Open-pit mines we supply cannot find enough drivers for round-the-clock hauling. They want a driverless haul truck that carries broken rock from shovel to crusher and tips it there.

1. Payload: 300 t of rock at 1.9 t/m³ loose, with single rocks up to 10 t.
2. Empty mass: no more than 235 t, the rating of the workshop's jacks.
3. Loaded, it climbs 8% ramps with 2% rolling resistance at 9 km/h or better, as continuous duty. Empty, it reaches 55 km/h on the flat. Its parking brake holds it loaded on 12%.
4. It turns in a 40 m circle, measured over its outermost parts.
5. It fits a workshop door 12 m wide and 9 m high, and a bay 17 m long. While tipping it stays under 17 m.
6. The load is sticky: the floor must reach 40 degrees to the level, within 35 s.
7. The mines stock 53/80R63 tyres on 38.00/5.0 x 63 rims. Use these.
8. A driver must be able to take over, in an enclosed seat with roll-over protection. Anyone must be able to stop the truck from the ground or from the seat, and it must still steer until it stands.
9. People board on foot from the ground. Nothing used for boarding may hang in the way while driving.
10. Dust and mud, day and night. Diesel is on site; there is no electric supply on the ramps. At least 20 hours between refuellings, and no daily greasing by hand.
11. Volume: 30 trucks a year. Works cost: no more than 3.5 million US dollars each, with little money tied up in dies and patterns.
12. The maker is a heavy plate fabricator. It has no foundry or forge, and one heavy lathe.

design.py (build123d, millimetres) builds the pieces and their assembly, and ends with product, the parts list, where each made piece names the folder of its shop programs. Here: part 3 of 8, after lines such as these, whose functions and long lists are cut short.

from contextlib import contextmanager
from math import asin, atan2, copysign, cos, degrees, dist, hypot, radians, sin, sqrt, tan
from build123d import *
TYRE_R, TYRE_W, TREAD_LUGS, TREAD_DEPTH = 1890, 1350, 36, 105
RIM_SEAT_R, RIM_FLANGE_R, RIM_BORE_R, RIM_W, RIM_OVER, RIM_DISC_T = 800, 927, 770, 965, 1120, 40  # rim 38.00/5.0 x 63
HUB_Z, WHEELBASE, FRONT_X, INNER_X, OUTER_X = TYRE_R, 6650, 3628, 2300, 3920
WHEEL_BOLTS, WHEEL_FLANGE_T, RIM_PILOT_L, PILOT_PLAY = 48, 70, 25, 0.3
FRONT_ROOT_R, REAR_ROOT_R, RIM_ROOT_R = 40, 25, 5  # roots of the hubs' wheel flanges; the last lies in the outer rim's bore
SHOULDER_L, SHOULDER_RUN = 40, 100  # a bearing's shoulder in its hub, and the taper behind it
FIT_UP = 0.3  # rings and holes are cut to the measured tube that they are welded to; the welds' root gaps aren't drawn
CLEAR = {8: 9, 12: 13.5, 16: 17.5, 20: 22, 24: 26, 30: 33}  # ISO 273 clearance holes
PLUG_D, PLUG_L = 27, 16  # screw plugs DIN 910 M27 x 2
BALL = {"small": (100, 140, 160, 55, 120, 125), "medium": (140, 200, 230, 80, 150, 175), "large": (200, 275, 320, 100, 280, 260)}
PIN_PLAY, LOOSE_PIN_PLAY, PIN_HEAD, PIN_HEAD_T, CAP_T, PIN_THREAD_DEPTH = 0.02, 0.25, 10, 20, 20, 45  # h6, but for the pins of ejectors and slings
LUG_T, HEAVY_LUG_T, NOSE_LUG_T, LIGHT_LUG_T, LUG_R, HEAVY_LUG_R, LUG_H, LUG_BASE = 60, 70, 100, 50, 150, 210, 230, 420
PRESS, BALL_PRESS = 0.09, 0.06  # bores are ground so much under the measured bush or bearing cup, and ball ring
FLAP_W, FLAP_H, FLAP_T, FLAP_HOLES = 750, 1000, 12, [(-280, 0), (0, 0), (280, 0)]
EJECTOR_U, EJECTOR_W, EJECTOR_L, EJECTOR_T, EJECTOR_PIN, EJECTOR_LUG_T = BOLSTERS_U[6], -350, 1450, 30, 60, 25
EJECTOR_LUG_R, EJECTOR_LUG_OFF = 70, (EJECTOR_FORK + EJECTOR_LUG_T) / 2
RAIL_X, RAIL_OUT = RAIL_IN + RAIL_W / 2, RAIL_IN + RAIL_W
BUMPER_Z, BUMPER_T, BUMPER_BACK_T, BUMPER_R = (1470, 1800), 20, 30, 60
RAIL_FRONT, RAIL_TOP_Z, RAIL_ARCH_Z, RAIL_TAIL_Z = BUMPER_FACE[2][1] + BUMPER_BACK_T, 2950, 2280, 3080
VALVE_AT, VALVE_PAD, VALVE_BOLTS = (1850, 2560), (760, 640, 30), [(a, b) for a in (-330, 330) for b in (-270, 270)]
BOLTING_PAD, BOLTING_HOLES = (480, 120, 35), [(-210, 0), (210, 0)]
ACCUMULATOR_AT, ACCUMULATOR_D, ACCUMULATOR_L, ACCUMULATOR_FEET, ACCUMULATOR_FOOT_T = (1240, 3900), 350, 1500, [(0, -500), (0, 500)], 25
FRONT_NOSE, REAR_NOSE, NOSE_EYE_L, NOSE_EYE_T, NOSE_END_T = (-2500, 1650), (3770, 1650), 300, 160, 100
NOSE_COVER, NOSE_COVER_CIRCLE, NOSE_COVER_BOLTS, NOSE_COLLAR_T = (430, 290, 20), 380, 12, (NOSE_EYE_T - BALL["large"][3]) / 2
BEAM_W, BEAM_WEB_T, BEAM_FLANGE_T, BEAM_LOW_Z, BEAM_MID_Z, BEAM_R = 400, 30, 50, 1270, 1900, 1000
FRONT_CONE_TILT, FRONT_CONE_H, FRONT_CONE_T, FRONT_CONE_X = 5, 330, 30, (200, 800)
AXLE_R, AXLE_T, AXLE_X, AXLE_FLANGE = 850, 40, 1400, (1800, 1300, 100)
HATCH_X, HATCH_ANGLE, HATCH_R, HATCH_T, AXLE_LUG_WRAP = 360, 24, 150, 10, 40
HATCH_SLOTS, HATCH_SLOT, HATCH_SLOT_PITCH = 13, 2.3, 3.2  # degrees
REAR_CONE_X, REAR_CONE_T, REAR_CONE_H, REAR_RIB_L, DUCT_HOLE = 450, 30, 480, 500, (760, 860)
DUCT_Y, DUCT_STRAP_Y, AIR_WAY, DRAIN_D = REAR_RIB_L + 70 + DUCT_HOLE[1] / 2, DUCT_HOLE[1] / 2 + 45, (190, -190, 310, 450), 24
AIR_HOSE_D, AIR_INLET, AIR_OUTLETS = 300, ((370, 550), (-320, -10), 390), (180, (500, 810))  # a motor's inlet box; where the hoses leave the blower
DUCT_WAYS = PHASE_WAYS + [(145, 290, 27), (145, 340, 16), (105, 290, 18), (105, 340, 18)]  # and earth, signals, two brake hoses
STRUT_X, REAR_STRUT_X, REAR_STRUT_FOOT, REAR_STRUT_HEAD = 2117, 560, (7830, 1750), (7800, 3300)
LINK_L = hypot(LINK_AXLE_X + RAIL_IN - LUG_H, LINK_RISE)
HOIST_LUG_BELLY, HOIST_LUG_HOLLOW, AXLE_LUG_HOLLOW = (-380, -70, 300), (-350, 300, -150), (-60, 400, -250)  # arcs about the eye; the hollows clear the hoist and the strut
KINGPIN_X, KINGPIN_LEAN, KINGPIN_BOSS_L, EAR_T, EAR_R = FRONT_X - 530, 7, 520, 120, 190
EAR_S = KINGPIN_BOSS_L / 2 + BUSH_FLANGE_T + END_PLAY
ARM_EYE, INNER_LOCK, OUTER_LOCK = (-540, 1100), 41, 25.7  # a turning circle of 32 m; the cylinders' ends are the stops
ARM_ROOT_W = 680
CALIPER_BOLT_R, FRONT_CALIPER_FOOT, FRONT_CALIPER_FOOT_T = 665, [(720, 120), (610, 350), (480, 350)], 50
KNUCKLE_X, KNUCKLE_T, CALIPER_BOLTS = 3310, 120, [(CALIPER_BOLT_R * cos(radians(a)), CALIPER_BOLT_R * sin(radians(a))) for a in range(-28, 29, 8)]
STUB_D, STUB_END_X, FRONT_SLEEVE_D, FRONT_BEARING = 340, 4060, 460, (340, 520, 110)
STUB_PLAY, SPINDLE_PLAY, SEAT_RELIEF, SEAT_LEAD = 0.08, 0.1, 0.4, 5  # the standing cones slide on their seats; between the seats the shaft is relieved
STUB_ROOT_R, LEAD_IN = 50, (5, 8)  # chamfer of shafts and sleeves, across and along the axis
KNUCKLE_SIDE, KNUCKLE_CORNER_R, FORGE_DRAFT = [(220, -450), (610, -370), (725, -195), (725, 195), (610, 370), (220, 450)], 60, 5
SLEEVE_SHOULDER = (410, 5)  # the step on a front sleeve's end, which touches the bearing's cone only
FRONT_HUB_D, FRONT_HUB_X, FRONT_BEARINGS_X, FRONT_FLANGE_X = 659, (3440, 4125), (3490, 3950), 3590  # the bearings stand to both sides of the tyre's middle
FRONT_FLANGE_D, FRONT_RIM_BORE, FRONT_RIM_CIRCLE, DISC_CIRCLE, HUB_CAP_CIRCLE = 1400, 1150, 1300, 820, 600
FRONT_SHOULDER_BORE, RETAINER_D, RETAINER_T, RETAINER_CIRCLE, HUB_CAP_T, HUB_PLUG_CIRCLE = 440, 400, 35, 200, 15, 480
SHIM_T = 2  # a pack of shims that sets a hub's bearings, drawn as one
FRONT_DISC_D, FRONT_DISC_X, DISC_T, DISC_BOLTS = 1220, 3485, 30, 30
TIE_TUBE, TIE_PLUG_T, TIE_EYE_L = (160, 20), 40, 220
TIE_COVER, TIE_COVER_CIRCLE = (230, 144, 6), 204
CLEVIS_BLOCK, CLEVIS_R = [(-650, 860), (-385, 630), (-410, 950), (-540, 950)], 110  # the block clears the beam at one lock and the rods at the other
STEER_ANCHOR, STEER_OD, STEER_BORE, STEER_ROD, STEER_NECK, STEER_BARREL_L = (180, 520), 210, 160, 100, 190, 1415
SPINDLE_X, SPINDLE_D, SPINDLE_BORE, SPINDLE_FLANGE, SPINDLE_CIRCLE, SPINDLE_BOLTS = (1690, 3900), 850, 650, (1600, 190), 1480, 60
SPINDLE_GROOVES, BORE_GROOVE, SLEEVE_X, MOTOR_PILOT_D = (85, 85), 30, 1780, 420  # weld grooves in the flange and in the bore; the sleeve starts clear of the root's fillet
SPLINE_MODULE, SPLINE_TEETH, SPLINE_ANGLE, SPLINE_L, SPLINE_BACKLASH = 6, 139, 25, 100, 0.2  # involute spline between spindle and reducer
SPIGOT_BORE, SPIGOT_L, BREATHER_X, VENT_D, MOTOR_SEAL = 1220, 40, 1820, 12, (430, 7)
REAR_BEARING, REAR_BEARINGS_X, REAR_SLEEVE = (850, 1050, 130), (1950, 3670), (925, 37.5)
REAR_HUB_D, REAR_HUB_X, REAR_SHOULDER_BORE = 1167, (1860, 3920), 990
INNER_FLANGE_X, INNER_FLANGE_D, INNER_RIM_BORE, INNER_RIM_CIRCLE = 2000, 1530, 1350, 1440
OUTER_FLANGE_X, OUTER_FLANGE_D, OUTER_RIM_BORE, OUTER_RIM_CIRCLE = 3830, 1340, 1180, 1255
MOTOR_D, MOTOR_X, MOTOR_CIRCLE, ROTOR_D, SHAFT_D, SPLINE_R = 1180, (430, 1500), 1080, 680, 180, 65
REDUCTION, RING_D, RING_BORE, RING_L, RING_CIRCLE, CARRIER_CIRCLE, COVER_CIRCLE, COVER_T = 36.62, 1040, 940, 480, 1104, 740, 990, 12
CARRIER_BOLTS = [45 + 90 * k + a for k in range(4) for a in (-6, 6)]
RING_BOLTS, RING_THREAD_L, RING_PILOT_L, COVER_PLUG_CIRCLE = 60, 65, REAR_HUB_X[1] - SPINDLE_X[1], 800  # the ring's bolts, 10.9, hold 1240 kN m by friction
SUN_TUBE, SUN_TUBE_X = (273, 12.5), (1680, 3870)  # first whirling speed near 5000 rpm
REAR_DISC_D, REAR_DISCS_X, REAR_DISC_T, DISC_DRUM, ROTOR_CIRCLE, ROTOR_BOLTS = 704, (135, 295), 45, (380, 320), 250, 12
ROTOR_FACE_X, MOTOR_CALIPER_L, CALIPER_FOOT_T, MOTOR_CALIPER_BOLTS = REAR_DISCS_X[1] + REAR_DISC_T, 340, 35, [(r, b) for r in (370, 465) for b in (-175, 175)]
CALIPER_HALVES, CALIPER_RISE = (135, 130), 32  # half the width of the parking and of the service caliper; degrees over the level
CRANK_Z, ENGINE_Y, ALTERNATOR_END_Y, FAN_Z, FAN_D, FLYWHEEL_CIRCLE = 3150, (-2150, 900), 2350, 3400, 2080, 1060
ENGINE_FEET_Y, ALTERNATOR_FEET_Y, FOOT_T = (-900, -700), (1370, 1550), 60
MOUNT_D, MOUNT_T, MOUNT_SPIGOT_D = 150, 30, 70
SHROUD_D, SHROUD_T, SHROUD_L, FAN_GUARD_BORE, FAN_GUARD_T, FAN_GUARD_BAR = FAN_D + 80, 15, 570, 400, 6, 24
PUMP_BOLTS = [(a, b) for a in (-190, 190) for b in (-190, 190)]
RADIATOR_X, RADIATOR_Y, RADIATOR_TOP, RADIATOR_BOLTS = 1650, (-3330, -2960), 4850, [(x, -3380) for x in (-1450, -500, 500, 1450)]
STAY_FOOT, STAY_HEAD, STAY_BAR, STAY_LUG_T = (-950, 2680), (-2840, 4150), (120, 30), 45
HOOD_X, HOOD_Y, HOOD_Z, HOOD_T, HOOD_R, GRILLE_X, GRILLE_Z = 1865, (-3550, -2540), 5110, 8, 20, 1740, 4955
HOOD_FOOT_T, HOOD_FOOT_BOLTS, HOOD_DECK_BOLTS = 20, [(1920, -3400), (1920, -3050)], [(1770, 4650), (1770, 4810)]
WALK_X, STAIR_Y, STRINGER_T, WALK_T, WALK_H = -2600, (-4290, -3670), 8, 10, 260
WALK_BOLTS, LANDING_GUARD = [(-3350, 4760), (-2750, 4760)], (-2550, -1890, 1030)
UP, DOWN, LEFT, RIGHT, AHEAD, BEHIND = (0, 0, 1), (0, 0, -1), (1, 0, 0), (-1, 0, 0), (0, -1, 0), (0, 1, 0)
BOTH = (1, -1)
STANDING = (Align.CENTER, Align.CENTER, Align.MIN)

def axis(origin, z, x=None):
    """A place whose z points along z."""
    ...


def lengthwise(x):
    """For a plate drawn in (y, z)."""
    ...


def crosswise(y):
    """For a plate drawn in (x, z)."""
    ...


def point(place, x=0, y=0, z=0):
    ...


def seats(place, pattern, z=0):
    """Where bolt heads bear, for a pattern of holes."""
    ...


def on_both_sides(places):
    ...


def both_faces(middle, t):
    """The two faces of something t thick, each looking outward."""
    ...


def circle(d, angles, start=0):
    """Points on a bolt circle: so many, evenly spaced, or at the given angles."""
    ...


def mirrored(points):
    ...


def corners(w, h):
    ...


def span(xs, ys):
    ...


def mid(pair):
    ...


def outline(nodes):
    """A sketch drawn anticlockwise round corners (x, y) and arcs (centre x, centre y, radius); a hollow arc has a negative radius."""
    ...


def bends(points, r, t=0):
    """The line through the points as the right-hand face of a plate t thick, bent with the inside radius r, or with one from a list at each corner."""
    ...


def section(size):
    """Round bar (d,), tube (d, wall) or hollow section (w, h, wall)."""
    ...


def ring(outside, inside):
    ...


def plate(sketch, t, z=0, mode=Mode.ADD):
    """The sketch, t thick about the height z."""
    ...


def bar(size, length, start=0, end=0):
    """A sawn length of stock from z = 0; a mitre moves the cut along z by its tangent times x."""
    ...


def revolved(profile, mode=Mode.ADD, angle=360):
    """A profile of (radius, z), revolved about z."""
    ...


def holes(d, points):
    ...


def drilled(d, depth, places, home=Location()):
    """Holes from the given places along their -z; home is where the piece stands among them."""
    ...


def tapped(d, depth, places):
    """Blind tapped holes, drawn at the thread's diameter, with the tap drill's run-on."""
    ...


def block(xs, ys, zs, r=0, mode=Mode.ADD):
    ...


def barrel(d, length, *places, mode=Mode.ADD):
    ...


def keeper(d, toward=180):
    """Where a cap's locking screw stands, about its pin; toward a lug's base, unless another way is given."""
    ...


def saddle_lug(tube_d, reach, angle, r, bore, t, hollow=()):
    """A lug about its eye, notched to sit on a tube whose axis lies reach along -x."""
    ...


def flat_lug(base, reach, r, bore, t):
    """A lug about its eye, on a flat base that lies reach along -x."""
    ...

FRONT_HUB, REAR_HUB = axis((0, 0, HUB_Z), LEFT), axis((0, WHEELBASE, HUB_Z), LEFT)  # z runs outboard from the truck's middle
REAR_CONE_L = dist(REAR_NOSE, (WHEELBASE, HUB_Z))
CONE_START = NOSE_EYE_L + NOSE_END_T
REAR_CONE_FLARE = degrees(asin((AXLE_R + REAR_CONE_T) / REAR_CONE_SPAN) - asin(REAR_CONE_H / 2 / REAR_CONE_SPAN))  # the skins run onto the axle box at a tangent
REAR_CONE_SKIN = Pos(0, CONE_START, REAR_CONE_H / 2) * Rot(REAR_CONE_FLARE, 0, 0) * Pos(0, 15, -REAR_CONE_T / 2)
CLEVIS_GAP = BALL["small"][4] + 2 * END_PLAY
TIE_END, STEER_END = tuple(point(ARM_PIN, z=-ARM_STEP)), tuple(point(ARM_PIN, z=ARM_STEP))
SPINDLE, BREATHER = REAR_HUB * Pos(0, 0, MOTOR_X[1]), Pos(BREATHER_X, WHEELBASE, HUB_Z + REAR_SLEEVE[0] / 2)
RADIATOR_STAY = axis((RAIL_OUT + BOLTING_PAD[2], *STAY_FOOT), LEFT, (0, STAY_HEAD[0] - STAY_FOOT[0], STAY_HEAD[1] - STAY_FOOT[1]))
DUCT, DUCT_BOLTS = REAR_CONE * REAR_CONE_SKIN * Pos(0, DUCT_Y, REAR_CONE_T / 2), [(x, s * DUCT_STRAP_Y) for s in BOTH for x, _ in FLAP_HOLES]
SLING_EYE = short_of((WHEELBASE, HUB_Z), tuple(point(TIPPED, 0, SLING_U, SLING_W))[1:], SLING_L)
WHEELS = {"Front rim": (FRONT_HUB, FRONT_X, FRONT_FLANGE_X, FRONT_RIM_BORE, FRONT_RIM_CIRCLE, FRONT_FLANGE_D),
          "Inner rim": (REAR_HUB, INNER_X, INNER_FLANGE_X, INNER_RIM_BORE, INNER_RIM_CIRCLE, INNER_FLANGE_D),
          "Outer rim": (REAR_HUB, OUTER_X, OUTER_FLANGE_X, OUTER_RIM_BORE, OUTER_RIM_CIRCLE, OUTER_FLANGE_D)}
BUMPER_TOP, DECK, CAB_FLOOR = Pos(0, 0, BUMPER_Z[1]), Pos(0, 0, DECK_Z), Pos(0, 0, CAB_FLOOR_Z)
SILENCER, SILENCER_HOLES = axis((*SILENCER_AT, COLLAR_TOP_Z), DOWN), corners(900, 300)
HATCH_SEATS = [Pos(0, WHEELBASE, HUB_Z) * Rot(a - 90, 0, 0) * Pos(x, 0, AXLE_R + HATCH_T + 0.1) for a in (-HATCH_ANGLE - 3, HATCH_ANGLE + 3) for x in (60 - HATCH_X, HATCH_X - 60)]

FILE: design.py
def nose_eye(base):
    with BuildPart() as part:
        flat_lug(base, NOSE_EYE_L, BALL["large"][5], BALL["large"][2] - BALL_PRESS, NOSE_EYE_T)
        tapped(20, PIN_THREAD_DEPTH, [seat for face in both_faces(Location(), NOSE_EYE_T) for seat in seats(face, circle(NOSE_COVER_CIRCLE, NOSE_COVER_BOLTS))])
    return part.part


def make_nose_collar():
    """Lies in the eye between the ball's ring and a cover."""
    with BuildPart() as part:
        plate(ring(BALL["large"][2] - PILOT_PLAY, NOSE_COVER[1]), NOSE_COLLAR_T, -NOSE_COLLAR_T / 2)
    return part.part


def make_nose_cover():
    """Holds the ball's ring against the axle's side thrust."""
    with BuildPart() as part:
        plate(ring(*NOSE_COVER[:2]), NOSE_COVER[2], NOSE_COVER[2] / 2)
        holes(CLEAR[20], circle(NOSE_COVER_CIRCLE, NOSE_COVER_BOLTS))
    return part.part


def make_front_nose_eye():
    return nose_eye(FRONT_CONE_H - 30)


def make_anchor_lug():
    with BuildPart() as part:
        flat_lug(340, STEER_ANCHOR[1] - BEAM_W / 2, 110, BALL["small"][0], LIGHT_LUG_T)
        holes(20, keeper(BALL["small"][0]))
    return part.part


def make_axle_link():
    _, _, bore, t, _, r = BALL["medium"]
    waist = [(x, s * (70 + 200), -200) for s, x in ((-1, LINK_L - 420), (-1, 420))]
    with BuildPart() as part:
        plate(outline([(0, 0, r), *waist[::-1], (LINK_L, 0, r), *[(x, -y, radius) for x, y, radius in waist]]), t)
        holes(bore - BALL_PRESS, [(0, 0), (LINK_L, 0)])
    return part.part


def grooved_bore(d, t, grooves):
    """The hole for a shaft that is set through a plate t thick, and welded in a bevel on each face."""
    r, (near, far) = (d + FIT_UP) / 2, grooves
    revolved([(0, 0), (r + near, 0), (r, near), (r, t - far), (r + far, t), (0, t)], Mode.SUBTRACT)


def ear_reach(s):
    """How far outboard of the kingpin an ear's edge at s meets the stub's flange."""
    return (KNUCKLE_X - KINGPIN_X + s * sin(radians(KINGPIN_LEAN))) / cos(radians(KINGPIN_LEAN))


def make_knuckle_ear():
    with BuildPart() as part:
        plate(outline([(ear_reach(EAR_S), -EAR_R), (ear_reach(EAR_S), EAR_R), (0, 0, EAR_R)]), EAR_T)
        holes(BALL["large"][0], [(0, 0)])
    return part.part


def make_steering_arm():
    root = ear_reach(-EAR_S - EAR_T)
    with BuildPart() as part:
        plate(outline([(root, -ARM_ROOT_W / 2), (root, ARM_ROOT_W / 2), (-230, 680, -130), (*ARM_EYE, BALL["small"][5]), (-430, 560, 250), (0, 0, EAR_R)]), EAR_T)
        holes(BALL["large"][0], [(0, 0)])
        holes(20, keeper(BALL["large"][0], 90))
        holes(BALL["small"][0], [ARM_EYE])
    return part.part


def make_clevis_block():
    with BuildPart() as part:
        plate(outline(CLEVIS_BLOCK), CLEVIS_GAP)
    return part.part


def make_clevis_cheek():
    """One over and one under the steering arm, so that cylinder and tie rod each stand in a fork."""
    with BuildPart() as part:
        plate(outline([(x - ARM_EYE[0], y - ARM_EYE[1]) for x, y in CLEVIS_BLOCK[:3]] + [(0, 0, CLEVIS_R)]), LIGHT_LUG_T)
        holes(BALL["small"][0], [(0, 0)])
        holes(20, keeper(BALL["small"][0], -90))
    return part.part


STUB_L, SPINDLE_L = STUB_END_X - SHIM_T - KNUCKLE_X, SPINDLE_X[1] - SPLINE_L - MOTOR_X[1]


def bearing_seats(d, play, starts, width, length):
    """(radius, z) along a shaft, from the far end of its inner seat: a relief, the outer seat, and a lead-in to each."""
    seat, relief, (inner, outer) = (d - play) / 2, d / 2 - SEAT_RELIEF, starts
    return [(seat, inner + width), (relief, inner + width + SEAT_LEAD), (relief, outer - SEAT_LEAD), (seat, outer), (seat, length - LEAD_IN[1]), (seat - LEAD_IN[0], length)]


STUB_SEATS = bearing_seats(STUB_D, STUB_PLAY, [x - KNUCKLE_X for x in FRONT_BEARINGS_X], FRONT_BEARING[2], STUB_L)
SPINDLE_SEATS = bearing_seats(SPINDLE_D, SPINDLE_PLAY, [x - MOTOR_X[1] for x in REAR_BEARINGS_X], REAR_BEARING[2], SPINDLE_L)
FRONT_SLEEVE_L, REAR_SLEEVE_L = FRONT_BEARINGS_X[0] - KNUCKLE_X - KNUCKLE_T, REAR_BEARINGS_X[0] - SLEEVE_X


def stub_flange(t):
    """Its edge stays as forged, with draft to both sides of the parting."""
    parting = Plane.XY.offset(KNUCKLE_T / 2)
    with BuildSketch(parting) as sketch:
        Polygon(*KNUCKLE_SIDE, *mirrored(KNUCKLE_SIDE), align=None)
        fillet(sketch.vertices(), KNUCKLE_CORNER_R)
    extrude(sketch.sketch, t / 2, taper=FORGE_DRAFT)
    mirror(about=parting)


def make_stub_axle():
    """One quenched and tempered forging with its flange, which carries the ears and the calipers. Its root is a ground radius, and its seats are induction hardened."""
    with BuildPart() as part:
        stub_flange(KNUCKLE_T)
        revolved([(0, 0), (STUB_SEATS[0][0], 0), *STUB_SEATS, (0, STUB_L)])
        fillet(part.edges().filter_by(GeomType.CIRCLE).sort_by_distance((0, 0, KNUCKLE_T))[0], STUB_ROOT_R)
        holes(CLEAR[30], CALIPER_BOLTS + mirrored(CALIPER_BOLTS))
        tapped(24, PIN_THREAD_DEPTH, seats(Pos(0, 0, STUB_L), circle(RETAINER_CIRCLE, 6)))
    return part.part


def sleeve(size, length):
    """The hub's seal runs on it, and the inner cone bears on its end."""
    r, bore = size[0] / 2, size[0] / 2 - size[1]
    revolved([(bore, 0), (r, 0), (r, length - LEAD_IN[1]), (r - LEAD_IN[0], length), (bore, length)])


def make_front_shim():
    with BuildPart() as part:
        plate(section((STUB_D - 2 * LEAD_IN[0],)), SHIM_T, -SHIM_T / 2)
        holes(CLEAR[24], circle(RETAINER_CIRCLE, 6))
    return part.part


FRONT_SLEEVE_BORE, SLEEVE_STEP_Z = STUB_D - STUB_PLAY - PRESS, FRONT_SLEEVE_L - SLEEVE_SHOULDER[1]
SLEEVE_OUTSIDE = [(FRONT_SLEEVE_D / 2, 0), (FRONT_SLEEVE_D / 2, SLEEVE_STEP_Z - LEAD_IN[1]), (FRONT_SLEEVE_D / 2 - LEAD_IN[0], SLEEVE_STEP_Z),
                  (SLEEVE_SHOULDER[0] / 2, SLEEVE_STEP_Z), (SLEEVE_SHOULDER[0] / 2, FRONT_SLEEVE_L)]
SLEEVE_INSIDE = [(FRONT_SLEEVE_BORE / 2 + STUB_ROOT_R, 0), (FRONT_SLEEVE_BORE / 2, STUB_ROOT_R), (FRONT_SLEEVE_BORE / 2, FRONT_SLEEVE_L)]


def make_front_sleeve():
    """Bridges the stub's root radius. The hub's seal runs on it, and the inner cone bears on its end. It is shrunk on, with liquid gasket under its foot"""
    with BuildPart() as part:
        revolved(SLEEVE_OUTSIDE + SLEEVE_INSIDE[::-1])
    return part.part


def hub_outside(d, xs, *flanges):
    """(radius, z) from a hub's inboard end. A flange is its x, its diameter and the radii of its two roots."""
    points, radii = [(d / 2, 0)], []
    for x, flange_d, inboard_r, outboard_r in flanges:
        z = x - xs[0]
        points += span((d / 2, flange_d / 2), (z, z + WHEEL_FLANGE_T))
        radii += [inboard_r, 0, 0, outboard_r]
    return bends(points + [(d / 2, xs[1] - xs[0])], radii)


def hub_inside(xs, bearing, bearings_x, shoulder_bore):
    """(radius, z) from a hub's outboard end: the two bearing seats, and the oil room between their shoulders."""
    seat, r, near, far = (bearing[1] - PRESS) / 2, shoulder_bore / 2, bearings_x[0] + bearing[2] - xs[0], bearings_x[1] - xs[0]
    room = [(r, far), (r, far - SHOULDER_L), (bearing[1] / 2, far - SHOULDER_L - SHOULDER_RUN), (bearing[1] / 2, near + SHOULDER_L + SHOULDER_RUN), (r, near + SHOULDER_L), (r, near)]
    return [(seat, xs[1] - xs[0]), (seat, far), *room, (seat, near), (seat, 0)]


FRONT_HUB_OUTSIDE = hub_outside(FRONT_HUB_D, FRONT_HUB_X, (FRONT_FLANGE_X, FRONT_FLANGE_D, FRONT_ROOT_R, FRONT_ROOT_R))
FRONT_HUB_INSIDE = hub_inside(FRONT_HUB_X, FRONT_BEARING, FRONT_BEARINGS_X, FRONT_SHOULDER_BORE)


def make_front_hub():
    """Cast in one with its wheel flange and its bearings' shoulders."""
    with BuildPart() as part:
        revolved(FRONT_HUB_OUTSIDE + FRONT_HUB_INSIDE)
        holes(30, circle(FRONT_RIM_CIRCLE, WHEEL_BOLTS))
        holes(CLEAR[24], circle(DISC_CIRCLE, DISC_BOLTS))
        tapped(16, 32, seats(Pos(0, 0, FRONT_HUB_X[1] - FRONT_HUB_X[0]), circle(HUB_CAP_CIRCLE, 8)))
    return part.part


def make_retainer():
    with BuildPart() as part:
        plate(section((RETAINER_D,)), RETAINER_T, RETAINER_T / 2)
        holes(CLEAR[24], circle(RETAINER_CIRCLE, 6))
    return part.part


def make_hub_cap():
    """Set on liquid gasket, as are the drive covers and the reducers' flanges"""
    with BuildPart() as part:
        plate(section((FRONT_HUB_D - 20,)), HUB_CAP_T, HUB_CAP_T / 2)
        holes(CLEAR[16], circle(HUB_CAP_CIRCLE, 8))
        holes(PLUG_D, circle(HUB_PLUG_CIRCLE, 2))
    return part.part


def screw_plug(head):
    with BuildPart() as part:
        with BuildSketch():
            RegularPolygon(12, 6, major_radius=False)
        extrude(amount=17)
        barrel(PLUG_D + 5, 4, Location())
        barrel(PLUG_D, PLUG_L, Pos(0, 0, -PLUG_L))
        if head:
            barrel(head, head, Pos(0, 0, 17))
    return part.part


def make_oil_plug():
    """Fills, shows the level or drains, as the wheel is turned."""
    return screw_plug(0)


def make_breather():
    return screw_plug(40)


def make_front_disc():
    hat = FRONT_FLANGE_X - FRONT_DISC_X
    with BuildPart() as part:
        revolved([(375, 0), (FRONT_DISC_D / 2, 0), (FRONT_DISC_D / 2, DISC_T), (445, DISC_T), (445, hat), (375, hat)])
        drilled(24, 45, seats(Pos(0, 0, hat), circle(DISC_CIRCLE, DISC_BOLTS)))
    return part.part


def make_front_caliper():
    disc = FRONT_DISC_X - KNUCKLE_X - KNUCKLE_T
    with BuildPart() as part:
        block((480, 720), (-175, 175), (0, 2 * disc + DISC_T), 40)
        plate(outline([(x, -y) for x, y in reversed(FRONT_CALIPER_FOOT)] + FRONT_CALIPER_FOOT), FRONT_CALIPER_FOOT_T, FRONT_CALIPER_FOOT_T / 2)
        plate(section((FRONT_DISC_D + 10,)), DISC_T + 2, disc + DISC_T / 2, Mode.SUBTRACT)
        drilled(30, 45, seats(axis((0, 0, 0), DOWN), CALIPER_BOLTS))
    return part.part


def make_tie_tube():
    with BuildPart() as part:
        bar(TIE_TUBE, 2 * (TIE_END[0] - TIE_EYE_L - TIE_PLUG_T))
    return part.part


def make_tie_plug():
    with BuildPart() as part:
        bar(TIE_TUBE[:1], TIE_PLUG_T)
    return part.part


TIE_COVER_SCREWS = circle(TIE_COVER_CIRCLE, 4, 45)


def make_tie_eye():
    with BuildPart() as part:
        flat_lug(130, TIE_EYE_L, BALL["small"][5], BALL["small"][2] - BALL_PRESS, BALL["small"][3])
        tapped(8, 14, [seat for face in both_faces(Location(), BALL["small"][3]) for seat in seats(face, TIE_COVER_SCREWS)])
    return part.part


def make_tie_cover():
    """One on each face of the eye holds the ball's ring in it."""
    with BuildPart() as part:
        plate(ring(*TIE_COVER[:2]), TIE_COVER[2], TIE_COVER[2] / 2)
        holes(CLEAR[8], TIE_COVER_SCREWS)
    return part.part


# ================================================================ rear axle and wheel drives
def make_axle_shell():
    """Half of the axle box, with a drain for each bay; its window is the air inlet in front and the hatchway behind."""
    with BuildSketch() as opening:
        RectangleRounded(2 * AXLE_R * tan(radians(HATCH_ANGLE)), 2 * HATCH_X, HATCH_R)
    sections = [lengthwise(r) * scale(opening.sketch, (r / AXLE_R, 1, 1)) for r in (AXLE_R - 4 * AXLE_T, AXLE_R + AXLE_T)]
    with BuildPart() as part:
        revolve(Rot(0, 0, -90) * (Plane.XZ * outline(span((AXLE_R - AXLE_T, AXLE_R), (-AXLE_X, AXLE_X)))), Axis.Z, 180)
        loft(sections, ruled=True, mode=Mode.SUBTRACT)
        drilled(16, 2 * AXLE_T, HATCH_SEATS, REAR_HUB)
        drilled(DRAIN_D, 2 * AXLE_T, [Rot(0, 0, 3) * axis((0, -AXLE_R, k * REAR_STRUT_X), AHEAD) for k in range(-2, 3)])
    return part.part


def make_axle_frame():
    """Stands in the axle box behind a strut's lug; the motor passes through it."""
    with BuildPart() as part:
        plate(ring(2 * (AXLE_R - AXLE_T) - FIT_UP, AXLE_FLANGE[1]), AXLE_T)
    return part.part


def make_axle_hatch():
    """The cooling air leaves by its slots."""
    with BuildPart() as part:
        revolve(Rot(0, 0, -HATCH_ANGLE - 6) * (Plane.XZ * outline(span((AXLE_R, AXLE_R + HATCH_T), (-HATCH_X - 50, HATCH_X + 50)))), Axis.Z, 2 * HATCH_ANGLE + 12)
        for k in range(HATCH_SLOTS):
            start = HATCH_SLOT_PITCH * (k - HATCH_SLOTS // 2) - HATCH_SLOT / 2
            for xs in ((30 - HATCH_X, -15), (15, HATCH_X - 30)):
                revolve(Rot(0, 0, start) * (Plane.XZ * outline(span((AXLE_R - HATCH_T, AXLE_R + 2 * HATCH_T), xs))), Axis.Z, HATCH_SLOT, mode=Mode.SUBTRACT)
        drilled(CLEAR[16], 2 * HATCH_T, HATCH_SEATS, REAR_HUB)
    return part.part


def make_axle_flange():
    with BuildPart() as part:
        plate(ring(*AXLE_FLANGE[:2]), AXLE_FLANGE[2], AXLE_FLANGE[2] / 2)
        holes(30, circle(SPINDLE_CIRCLE, SPINDLE_BOLTS))
    return part.part


def make_rear_cone_side():
    (v, n), = circle(2 * (AXLE_R + REAR_CONE_T), [90 + REAR_CONE_FLARE])
    with BuildPart() as part:
        plate(outline([(CONE_START, -REAR_CONE_H / 2), (REAR_CONE_L + v, -n), (REAR_CONE_L, 0), (REAR_CONE_L + v, n), (CONE_START, REAR_CONE_H / 2)]), REAR_CONE_T)
        holes(2 * AXLE_R, [(REAR_CONE_L, 0)])
    return part.part


def rear_cone_skin(way_through):
    length = point(REAR_CONE_SKIN.inverse(), 0, REAR_CONE_L).Y + 20
    with BuildPart() as part:
        plate(outline(span((REAR_CONE_T / 2 - REAR_CONE_X, REAR_CONE_X - REAR_CONE_T / 2), (0, length))), REAR_CONE_T)
        if way_through:  # for the motor cables and the cooling air
            block((-DUCT_HOLE[0] / 2, DUCT_HOLE[0] / 2), (DUCT_Y - DUCT_HOLE[1] / 2, DUCT_Y + DUCT_HOLE[1] / 2), (-REAR_CONE_T, REAR_CONE_T), 100, Mode.SUBTRACT)
            holes(12, [(x, DUCT_Y + y) for x, y in DUCT_BOLTS])
        else:
            holes(2 * DRAIN_D, [(s * REAR_CONE_X / 2, length - 120) for s in BOTH])
    return part.part


def make_duct_cover():
    """Rubber; it closes the nose cone round each hose and cable."""
    x, y, w, h = AIR_WAY
    with BuildPart() as part:
        block((20 - REAR_CONE_X, REAR_CONE_X - 20), (-DUCT_STRAP_Y - 40, DUCT_STRAP_Y + 40), (0, FLAP_T))
        holes(CLEAR[12], DUCT_BOLTS)
        for s in BOTH:
            block((s * x - w / 2, s * x + w / 2), (y - h / 2, y + h / 2), (0, FLAP_T), w / 2 - 3, Mode.SUBTRACT)
            for a, b, d in DUCT_WAYS:
                holes(d, [(s * a, b)])
    return part.part


def make_rear_cone_top():
    return rear_cone_skin(True)


def make_rear_cone_bottom():
    return rear_cone_skin(False)


def make_rear_cone_rib():
    """Leads the nose eye's load on into both skins."""
    a = radians(REAR_CONE_FLARE)
    near = REAR_CONE_H / 2 - REAR_CONE_T / cos(a)
    far = near + REAR_RIB_L * tan(a)
    with BuildPart() as part:
        plate(outline([(CONE_START, -near), (CONE_START + REAR_RIB_L, -far), (CONE_START + REAR_RIB_L, far), (CONE_START, near)]), NOSE_END_T)
    return part.part


def make_rear_nose_eye():
    return nose_eye(REAR_CONE_H - 20)


def make_rear_nose_plate():
    with BuildPart() as part:
        plate(outline(corners(2 * REAR_CONE_X + REAR_CONE_T, REAR_CONE_H)), NOSE_END_T)
    return part.part


def make_rear_cone_gusset():
    x, v = REAR_CONE_X + REAR_CONE_T / 2, REAR_CONE_L - AXLE_R
    with BuildPart() as part:
        plate(outline([(x, CONE_START + 100), (x + 40, CONE_START + 100), (AXLE_X - 60, v - 40), (AXLE_X - 60, v), (x, v)]), REAR_CONE_T)
    return part.part


def make_axle_lug():
    with BuildPart() as part:
        saddle_lug(2 * AXLE_R, dist(REAR_STRUT_FOOT, (WHEELBASE, HUB_Z)), AXLE_LUG_WRAP, LUG_R, BALL["medium"][0], LUG_T, [AXLE_LUG_HOLLOW])
        holes(20, keeper(BALL["medium"][0]))
    return part.part


def make_sling_lug():
    """Takes the free end of a sling when the body is right up."""
    with BuildPart() as part:
        saddle_lug(2 * AXLE_R, dist(SLING_EYE, (WHEELBASE, HUB_Z)), 8, EJECTOR_LUG_R, EJECTOR_PIN, EJECTOR_LUG_T)
    return part.part


def make_spindle_flange():
    """The spindle is welded right through it from both faces; outboard the weld is built out to a fillet of radius 70 and ground."""
    outside, t = SPINDLE_FLANGE
    with BuildPart() as part:
        plate(section((outside,)), t, t / 2)
        grooved_bore(SPINDLE_D - SPINDLE_PLAY, t, SPINDLE_GROOVES)
        holes(CLEAR[30], circle(SPINDLE_CIRCLE, SPINDLE_BOLTS) + circle(MOTOR_CIRCLE, 8))
    return part.part


def make_spindle_bulkhead():
    """Carries the flange on inside the spindle, keeps its root round, and takes the motor's pilot and seal."""
    with BuildPart() as part:
        plate(ring(SPINDLE_BORE - FIT_UP, MOTOR_PILOT_D), SPINDLE_FLANGE[1], SPINDLE_FLANGE[1] / 2)
    return part.part


def make_spindle_spigot():
    """Centres the wheel drive in the axle flange and carries the wheels' load into it."""
    with BuildPart() as part:
        plate(ring(AXLE_FLANGE[1] - PILOT_PLAY, SPIGOT_BORE), SPIGOT_L, -SPIGOT_L / 2)
    return part.part


def spindle_spline(backlash, dedendum, addendum):
    """The section of the spline: teeth so much thinner than half their pitch, that reach so many modules under and over the pitch circle."""
    pitch, pressure = SPLINE_MODULE * SPLINE_TEETH / 2, radians(SPLINE_ANGLE)
    radii, base = (pitch - dedendum * SPLINE_MODULE, pitch, pitch + addendum * SPLINE_MODULE), pitch * cos(pressure)
    rolls = [sqrt((r / base) ** 2 - 1) for r in radii]
    halves = [90 / SPLINE_TEETH + degrees(tan(pressure) - pressure - roll + atan2(roll, 1) - backlash / 2 / pitch) for roll in rolls]
    flanks = [[circle(2 * r, [360 * k / SPLINE_TEETH - s * half])[0] for r, half in zip(radii, halves)][::s] for k in range(SPLINE_TEETH) for s in BOTH]
    with BuildSketch() as sketch:
        with BuildLine():
            for flank, following in zip(flanks, flanks[1:] + flanks[:1]):
                ThreePointArc(*flank)
                Line(flank[-1], following[0])
        make_face()
    return sketch.sketch


def make_spindle():
    bore = SPINDLE_BORE / 2
    with BuildPart() as part:
        revolved([(bore, BORE_GROOVE), (bore + BORE_GROOVE, 0), (SPINDLE_SEATS[0][0], 0), *SPINDLE_SEATS, (bore + BORE_GROOVE, SPINDLE_L), (bore, SPINDLE_L - BORE_GROOVE)])
        drilled(VENT_D, (REAR_SLEEVE[0] - SPINDLE_BORE) / 2 + 5, [BREATHER], SPINDLE)
    return part.part


SPLINE_D, SPINDLE_NOSE_L = SPLINE_MODULE * (SPLINE_TEETH + 2), SPLINE_L - SHIM_T


def make_spindle_nose():
    """Takes the reducer's reaction. It is hobbed by itself and welded to the spindle, as the hob needs room to run out"""
    bore = SPINDLE_BORE / 2
    with BuildPart() as part:
        plate(spindle_spline(SPLINE_BACKLASH, 1.25, 1), SPINDLE_NOSE_L, SPINDLE_NOSE_L / 2)
        revolved([(0, 0), (bore + BORE_GROOVE, 0), (bore, BORE_GROOVE), (bore, SPINDLE_NOSE_L), (0, SPINDLE_NOSE_L)], Mode.SUBTRACT)
        tapped(30, 60, seats(Pos(0, 0, SPINDLE_NOSE_L), circle(CARRIER_CIRCLE, CARRIER_BOLTS)))
    return part.part


def make_rear_shim():
    with BuildPart() as part:
        plate(ring(SPLINE_MODULE * (SPLINE_TEETH - 3), SPINDLE_BORE), SHIM_T, -SHIM_T / 2)
        holes(CLEAR[30], circle(CARRIER_CIRCLE, CARRIER_BOLTS))
    return part.part


def make_rear_sleeve():
    with BuildPart() as part:
        sleeve(REAR_SLEEVE, REAR_SLEEVE_L)
        drilled(PLUG_D, 2 * REAR_SLEEVE[1], [BREATHER], REAR_HUB * Pos(0, 0, SLEEVE_X))
    return part.part


COVER_PLUGS = circle(COVER_PLUG_CIRCLE, [s * CARRIER_BOLTS[1] for s in BOTH])  # over two of the holes in the ring gears' web


REAR_HUB_OUTSIDE = hub_outside(REAR_HUB_D, REAR_HUB_X, (INNER_FLANGE_X, INNER_FLANGE_D, REAR_ROOT_R, REAR_ROOT_R), (OUTER_FLANGE_X, OUTER_FLANGE_D, REAR_ROOT_R, RIM_ROOT_R))
REAR_HUB_INSIDE = hub_inside(REAR_HUB_X, REAR_BEARING, REAR_BEARINGS_X, REAR_SHOULDER_BORE)


def make_rear_hub():
    """Cast in one with both wheel flanges and its bearings' shoulders."""
    with BuildPart() as part:
        revolved(REAR_HUB_OUTSIDE + REAR_HUB_INSIDE)
        for x, bolt_circle in ((INNER_FLANGE_X, INNER_RIM_CIRCLE), (OUTER_FLANGE_X, OUTER_RIM_CIRCLE)):
            drilled(30, WHEEL_FLANGE_T, seats(Pos(0, 0, x - REAR_HUB_X[0]), circle(bolt_circle, WHEEL_BOLTS), WHEEL_FLANGE_T))
        tapped(24, RING_THREAD_L, seats(Pos(0, 0, REAR_HUB_X[1] - REAR_HUB_X[0]), circle(RING_CIRCLE, RING_BOLTS)))
    return part.part


def make_drive_cover():
    with BuildPart() as part:
        plate(section((RING_D,)), COVER_T, COVER_T / 2)
        holes(CLEAR[16], circle(COVER_CIRCLE, 12))
        holes(PLUG_D, COVER_PLUGS)
    return part.part


MOTOR_L, SPLINE_Z = MOTOR_X[1] - MOTOR_X[0], (1480, 1630)
MOTOR_CALIPERS = {"Service caliper": Rot(180, 0, -CALIPER_RISE), "Rear caliper": Rot(180, 0, 180 + CALIPER_RISE)}

MOTOR_CALIPER_SEATS = [seat for place in MOTOR_CALIPERS.values() for seat in seats(place, MOTOR_CALIPER_BOLTS)]


def make_motor_stator():
    bore, spigot, room = SHAFT_D / 2 + 0.1, MOTOR_PILOT_D / 2 - 1, ROTOR_D / 2 + 3
    with BuildPart() as part:
        revolved([(bore, 0), (MOTOR_D / 2, 0), (MOTOR_D / 2, MOTOR_L), (spigot, MOTOR_L), (spigot, MOTOR_L + 30), (bore, MOTOR_L + 30), (bore, MOTOR_L - 80),
                  (room, MOTOR_L - 80), (room, 80), (bore, 80)])
        plate(ring(MOTOR_SEAL[0] + 2.7 * MOTOR_SEAL[1], MOTOR_SEAL[0]), 1.7 * MOTOR_SEAL[1], MOTOR_L, Mode.SUBTRACT)
        block((-170, 170), (390, 550), (-205, 0), 20)  # terminal box
        for s in BOTH:
            block(sorted(s * x for x in AIR_INLET[0]), AIR_INLET[1], (-AIR_INLET[2], 0), 4)  # air inlet and outlet
        drilled(30, 60, seats(Pos(0, 0, MOTOR_L), circle(MOTOR_CIRCLE, 8)))
        drilled(24, 45, MOTOR_CALIPER_SEATS)
    return part.part


def make_motor_seal():
    with BuildPart() as part:
        Torus(mid(MOTOR_SEAL), MOTOR_SEAL[1] / 2)
    return part.part


def spline(z, r, mode):
    """Drawn as a hexagon"""
    with BuildSketch() as sketch:
        RegularPolygon(r, 6)
    plate(sketch.sketch, z[1] - z[0], mid(z), mode)


def make_motor_rotor():
    tail, nose, r, flange = ROTOR_FACE_X - MOTOR_X[0], SPLINE_Z[1] - MOTOR_X[0], SHAFT_D / 2, ROTOR_CIRCLE / 2 + 25
    with BuildPart() as part:
        revolved([(0, tail - 25), (r - 2, tail - 25), (r - 0.01, tail - 23), (r - 0.01, tail), (flange, tail), (flange, tail + 50), (r, tail + 50), (r, 80.2), (130, 80.2), (130, 150), (ROTOR_D / 2, 150), (ROTOR_D / 2, MOTOR_L - 150), (130, MOTOR_L - 150),
                  (130, MOTOR_L - 80.2), (r, MOTOR_L - 80.2), (r, nose), (0, nose)])
        spline([z - MOTOR_X[0] for z in SPLINE_Z], SPLINE_R + 0.05, Mode.SUBTRACT)
        drilled(20, 45, seats(axis((0, 0, tail), DOWN), circle(ROTOR_CIRCLE, ROTOR_BOLTS)))
    return part.part


def make_rear_disc():
    """Two rings on a drum; its web is centred on the rotor's spigot and bears on z = 0."""
    length = ROTOR_FACE_X - REAR_DISCS_X[0]
    with BuildPart() as part:
        plate(ring(*DISC_DRUM), length, -length / 2)
        for x in REAR_DISCS_X:
            plate(ring(REAR_DISC_D, DISC_DRUM[1]), REAR_DISC_T, x + REAR_DISC_T / 2 - ROTOR_FACE_X)
        plate(ring(DISC_DRUM[0], SHAFT_D), DISC_T, -DISC_T / 2)
        holes(CLEAR[20], circle(ROTOR_CIRCLE, ROTOR_BOLTS))
    return part.part


def make_rear_caliper(half):
    """Stands on the motor's end shield, points inboard and grips both rings."""
    with BuildPart() as part:
        block((230, 450), (-half, half), (0, MOTOR_CALIPER_L), 30)
        block((335, 500), (-210, 210), (0, CALIPER_FOOT_T), 30)
        for x in REAR_DISCS_X:
            plate(section((REAR_DISC_D + 10,)), REAR_DISC_T + 2, MOTOR_X[0] - x - REAR_DISC_T / 2, Mode.SUBTRACT)
        holes(CLEAR[24], MOTOR_CALIPER_BOLTS)
    return part.part


CARRIER_T, RING_FLANGE_T = 60, 50


def make_reducer_carrier():
    """The fixed part, with both rows of planets, whose teeth aren't drawn. Its hub is splined to the spindle and bears on the outer cone."""
    with BuildPart() as part:
        plate(ring(RING_BORE - 20, 2 * SPLINE_R + 60), CARRIER_T, CARRIER_T / 2)
        barrel(330, 180, *seats(Pos(0, 0, CARRIER_T), circle(604, 4)))
        barrel(120, 20, *seats(Pos(0, 0, CARRIER_T + 180), circle(580, 4)))
        barrel(376, 150, *seats(Pos(0, 0, CARRIER_T + 200), circle(558, 4)))
        plate(section((RING_BORE - 20,)) - spindle_spline(0, 1, 1.25), SPLINE_L, -SPLINE_L / 2)
        drilled(CLEAR[30], CARRIER_T, seats(Pos(0, 0, CARRIER_T), circle(CARRIER_CIRCLE, CARRIER_BOLTS)))
    return part.part


def make_reducer_ring():
    """Both ring gears in their drum, which is centred in the hub's bearing seat and turns the hub."""
    web, pilot, back = RING_L - 50, (REAR_BEARING[1] - PILOT_PLAY) / 2, RING_PILOT_L + RING_FLANGE_T
    with BuildPart() as part:
        revolved([(RING_BORE / 2, 2), (pilot - 3, 2), (pilot, 5), (pilot, RING_PILOT_L), (REAR_HUB_D / 2, RING_PILOT_L), (REAR_HUB_D / 2, back), (RING_D / 2, back), (RING_D / 2, RING_L),
                  (0, RING_L), (0, web), (RING_BORE / 2, web)])
        holes(CLEAR[24], circle(RING_CIRCLE, RING_BOLTS))
        drilled(110, 50, seats(Pos(0, 0, RING_L), circle(CARRIER_CIRCLE, CARRIER_BOLTS)))
        drilled(16, 32, seats(Pos(0, 0, RING_L), circle(COVER_CIRCLE, 12)))
    return part.part


def make_sun_shaft():
    """A tube between two solid ends."""
    start, sun, r = SPLINE_Z[1] - SPINDLE_X[1], CARRIER_T + 200, SUN_TUBE[0] / 2
    near, far = (x - SPINDLE_X[1] for x in SUN_TUBE_X)
    with BuildPart() as part:
        revolved([(0, start), (SPLINE_R, start), (SPLINE_R, near), (r, near + 40), (r, far - 40), (90, far), (90, sun + 150), (40, sun + 150), (40, RING_L - 50.5), (10, RING_L - 50.5),
                  (10, far - 70), (r - SUN_TUBE[1], far - 70), (r - SUN_TUBE[1], near + 70), (0, near + 70)])
        spline([z - SPINDLE_X[1] for z in SPLINE_Z], SPLINE_R, Mode.ADD)
    return part.part


# ================================================================ wheels
def make_tyre():
    bead, half = RIM_W / 2, TYRE_W / 2
    outside = [(TYRE_R, 0), (TYRE_R - 10, 300), (TYRE_R - 40, half - 75), (1800, half - 45), (1660, half - 16), (1520, half - 3), (1380, half), (1260, half - 12),
               (1150, half - 36), (1045, half - 72), (RIM_FLANGE_R + 25, bead + 75), (RIM_FLANGE_R + 5, bead), (RIM_SEAT_R, bead)]  # the sidewall in its moulded rings
    inside = [(RIM_SEAT_R, bead - 110), (1350, 585), (1680, 420)]
    groove = outline([(-45, half + 20), (-42, 480), (-75, 330), (-40, 40), (-28, 40), (-5, 330), (42, 480), (45, half + 20)])
    with BuildPart() as part:
        revolved([(r, -z) for r, z in reversed(outside)] + outside[1:] + inside + [(r, -z) for r, z in reversed(inside)])
        for z in (-330, 330):
            plate(ring(2 * TYRE_R + 50, 2 * TYRE_R - 70), 14, z, Mode.SUBTRACT)
        cutter = extrude(groove, 200, dir=UP, mode=Mode.PRIVATE)
        with Locations(*[Rot(0, 0, 360 * (k + shift) / TREAD_LUGS) * axis((TYRE_R - TREAD_DEPTH - 20, 0, 0), LEFT, (0, s, 0))
                         for k in range(TREAD_LUGS) for s, shift in ((1, 0), (-1, 0.5))]):
            add(cutter, mode=Mode.SUBTRACT)
    return part.part


def make_rim(name):
    """Base, flanges, bead band and lock ring as one, with a disc whose recess centres it on the ground edge of the hub's flange."""
    _, x, flange_x, bore, bolt_circle, flange_d = WHEELS[name]
    disc_z, pilot = flange_x + WHEEL_FLANGE_T - x, (flange_d + PILOT_PLAY) / 2
    side = [(RIM_SEAT_R, RIM_W / 2), (RIM_FLANGE_R - 10, RIM_W / 2), (RIM_FLANGE_R, RIM_W / 2 + 25), (RIM_FLANGE_R, RIM_OVER / 2), (RIM_FLANGE_R - 25, RIM_OVER / 2),
            (RIM_FLANGE_R - 45, RIM_W / 2 + 35), (RIM_SEAT_R + 30, RIM_W / 2 + 35), (RIM_SEAT_R + 30, RIM_OVER / 2), (RIM_BORE_R, RIM_OVER / 2)]
    disc = [(RIM_BORE_R, disc_z + RIM_DISC_T), (bore / 2, disc_z + RIM_DISC_T), (bore / 2, disc_z), (pilot, disc_z), (pilot, disc_z - RIM_PILOT_L + 6),
            (pilot + 3, disc_z - RIM_PILOT_L), (RIM_BORE_R, disc_z - RIM_PILOT_L)]
    with BuildPart() as part:
        revolved([(r, -z) for r, z in reversed(side)] + side + disc)
        drilled(CLEAR[30], RIM_DISC_T, seats(Pos(0, 0, disc_z + RIM_DISC_T), circle(bolt_circle, WHEEL_BOLTS)))
    return part.part


# ================================================================ power plant; engine and alternator about the crankshaft's axis at y = 0
def feet(ys):
    low = RAIL_TOP_Z + MOUNT_T - CRANK_Z
    block((-RAIL_OUT + 20, RAIL_OUT - 20), (ys[0] - 80, ys[1] + 80), (low, low + FOOT_T), 30)
    holes(MOUNT_SPIGOT_D, [(s * RAIL_X, y) for s in BOTH for y in ys])


def make_engine_mount():
    """One under and one over a foot. Its bonded washer stands on z = 0, and the bolt draws the steel sleeves of the two together."""
    with BuildPart() as part:
        barrel(MOUNT_D, MOUNT_T, Location())
        barrel(MOUNT_SPIGOT_D, MOUNT_T + FOOT_T / 2, Location())
        holes(CLEAR[30], [(0, 0)])
    return part.part


def make_engine():
    front, rear = ENGINE_Y
    vee = [(480, -430), (560, 100), (880, 560), (560, 860), (250, 560)]
    fan = axis((0, front + 150, FAN_Z - CRANK_Z), AHEAD)
    with BuildPart() as part:
        add(crosswise(rear - 200) * extrude(outline(vee + mirrored(vee)), rear - front - 350, dir=UP, mode=Mode.PRIVATE))
        block((-430, 430), (front + 250, -450), (-790, -430), 80)  # sump
        block((-260, 260), (front + 200, -1250), (500, 1000), 60)  # charge coolers
        barrel(FLYWHEEL_CIRCLE + 90, 200, axis((0, rear, 0), AHEAD))
        for s in BOTH:
            with Locations(*[Pos(s * 720, front + 380 + 320 * k, 710) * Rot(0, s * 43, 0) for k in range(8)]):
                Box(380, 270, 150)  # rocker covers
            barrel(380, 420, *[axis((s * 180, y, 960), (s, 0, 0)) for y in (-1500, -600)])  # turbochargers
            barrel(200, 900, axis((s * 220, -1400, 620), BEHIND))
        barrel(360, 400, fan)
        drilled(120.2, 150, [fan * Pos(0, 0, 400)])
        drilled(20, 45, seats(axis((0, rear, 0), BEHIND), circle(FLYWHEEL_CIRCLE, 12, 15)))
        feet(ENGINE_FEET_Y)
    return part.part


def make_fan():
    with BuildPart() as part:
        revolved([(0, -149), (60, -149), (60, 0.5), (260, 0.5), (260, 190), (0, 220)])
        with Locations(*[Rot(0, 0, 45 * k) * Pos(FAN_D / 4 + 110, 0, 100) * Rot(25, 0, 0) for k in range(8)]):
            Box(FAN_D / 2 - 240, 300, 14)
    return part.part


def make_alternator():
    start = ENGINE_Y[1]
    with BuildPart() as part:
        barrel(FLYWHEEL_CIRCLE + 90, 30, axis((0, start, 0), BEHIND))
        barrel(950, 250, axis((0, start, 0), BEHIND))
        barrel(1450, 950, axis((0, start + 250, 0), BEHIND))
        barrel(1000, 250, axis((0, ALTERNATOR_END_Y, 0), AHEAD))
        block((-330, 330), (1350, 1750), (600, 900), 30)  # terminal box
        drilled(CLEAR[20], 30, seats(axis((0, start + 30, 0), BEHIND), circle(FLYWHEEL_CIRCLE, 12, 15)))
        drilled(20, 45, seats(axis((0, ALTERNATOR_END_Y, 0), BEHIND), PUMP_BOLTS))
        feet(ALTERNATOR_FEET_Y)
    return part.part


def make_pumps():
    with BuildPart() as part:
        block((-230, 230), (-230, 230), (0, 30), 40)
        revolved([(0, 0), (180, 0), (180, 260), (150, 260), (150, 290), (180, 290), (180, 520), (130, 520), (130, 760), (0, 760)])
        holes(CLEAR[20], PUMP_BOLTS)
    return part.part


RADIATOR_LUGS = on_both_sides([axis((RADIATOR_STAY.position.X, STAY_HEAD[0], STAY_HEAD[1] - BUMPER_Z[1]), LEFT)])
FAN_GUARDS = [axis((0, RADIATOR_Y[1] + SHROUD_L, FAN_Z), BEHIND, out) for out in (LEFT, RIGHT)]
FAN_GUARD_SCREWS = circle(SHROUD_D - SHROUD_T, range(-80, 81, 40))
SHROUD_SEATS = [BUMPER_TOP.inverse() * seat for place in FAN_GUARDS for seat in seats(place, FAN_GUARD_SCREWS)]


def make_fan_guard():
    """The frame of one half; its wire mesh is left out"""
    outside = SHROUD_D - SHROUD_T + FAN_GUARD_BAR
    with BuildPart() as part:
        for d in (outside, mid((outside, FAN_GUARD_BORE)), FAN_GUARD_BORE + 2 * FAN_GUARD_BAR):
            plate(ring(d, d - 2 * FAN_GUARD_BAR), FAN_GUARD_T, FAN_GUARD_T / 2)
        with PolarLocations((outside + FAN_GUARD_BORE) / 4, 12):
            Box((outside - FAN_GUARD_BORE) / 2 - FAN_GUARD_BAR, FAN_GUARD_BAR, FAN_GUARD_T, align=STANDING)
        split(bisect_by=Plane.YZ.offset(1))
        holes(CLEAR[8], FAN_GUARD_SCREWS)
    return part.part


def make_radiator():
    high = RADIATOR_TOP - BUMPER_Z[1]
    fan = axis((0, RADIATOR_Y[1], FAN_Z - BUMPER_Z[1]), BEHIND)
    with BuildPart() as part:
        block((-RADIATOR_X, RADIATOR_X), RADIATOR_Y, (0, high))
        block((-RADIATOR_X, RADIATOR_X), (RADIATOR_Y[0] - 100, RADIATOR_Y[0]), (0, 30))
        block((120 - RADIATOR_X, RADIATOR_X - 120), (RADIATOR_Y[0], RADIATOR_Y[0] + 40), (250, high - 250), mode=Mode.SUBTRACT)
        barrel(SHROUD_D, SHROUD_L, fan)
        barrel(SHROUD_D - 2 * SHROUD_T, SHROUD_L, fan, mode=Mode.SUBTRACT)
        drilled(8, 20, SHROUD_SEATS)
        holes(CLEAR[20], RADIATOR_BOLTS)
        for lug in RADIATOR_LUGS:
            with Locations(lug * Pos(0, 0, -STAY_LUG_T / 2)):
                Box(2 * (STAY_HEAD[0] - RADIATOR_Y[1]), 200, STAY_LUG_T)
            drilled(24, STAY_LUG_T, [lug])
    return part.part


def make_radiator_stay():
    """From a rail up to the radiator's back."""
    length, r = dist(STAY_FOOT, STAY_HEAD), STAY_BAR[0] / 2
    with BuildPart() as part:
        plate(outline([(*BOLTING_HOLES[0], r), (length, 0, r)]), STAY_BAR[1], STAY_BAR[1] / 2)
        holes(CLEAR[20], BOLTING_HOLES)
        holes(CLEAR[24], [(length, 0)])
    return part.part


def make_valve_block():
    """Hoist, steering and brake valves, with one accumulator for the front brakes and one for the rear."""
    with BuildPart() as part:
        block((-370, 370), (-310, 310), (0, 25), 30)
        block((-290, 290), (-260, -40), (25, 240), 15)
        barrel(220, 560, *[axis((x, -40, 130), BEHIND) for x in (-150, 150)])
        holes(CLEAR[20], VALVE_BOLTS)
    return part.part


def make_steering_accumulator():
    """The two steer from lock to lock and most of the way back when the pumps stand."""
    r = ACCUMULATOR_D / 2
    foot = axis((0, -ACCUMULATOR_L / 2, ACCUMULATOR_FOOT_T + r), BEHIND)
    with BuildPart() as part:
        barrel(ACCUMULATOR_D, ACCUMULATOR_L, foot)
        barrel(50, ACCUMULATOR_L + 50, foot)  # gas valve
        for _, y in ACCUMULATOR_FEET:
            ys = (y - BOLTING_PAD[1] / 2, y + BOLTING_PAD[1] / 2)
            block((-BOLTING_PAD[0] / 2, BOLTING_PAD[0] / 2), ys, (0, ACCUMULATOR_FOOT_T))
            block((30 - r, r - 30), ys, (0, r))
            holes(CLEAR[20], [(x, y) for x, _ in BOLTING_HOLES])
    return part.part


def make_silencer():
    with BuildPart() as part:
        block((-500, 500), (-180, 180), (0, 20), 20)
        block((-400, 400), (-120, 120), (20, 100))
        barrel(420, 1300, axis((-650, 0, 240), LEFT))
        holes(12, SILENCER_HOLES)
    return part.part


# ================================================================ radiator housing
HOOD_SIDE = [(GRILLE_X, HOOD_Y[0]), (HOOD_X, HOOD_Y[0]), (HOOD_X, HOOD_Y[1]), (RADIATOR_X + 40, HOOD_Y[1])]
HOOD_SECTION = [(HOOD_Y[1], GRILLE_Z), (HOOD_Y[1], HOOD_Z), (HOOD_Y[0], HOOD_Z), (HOOD_Y[0], GRILLE_Z)]
HOOD_DECK_SEATS = [axis((x, HOOD_Y[1] - HOOD_T, z), AHEAD) for x, z in HOOD_DECK_BOLTS]
WALK_SEATS = [axis((HOOD_X + STRINGER_T, y, z), LEFT) for y, z in WALK_BOLTS]
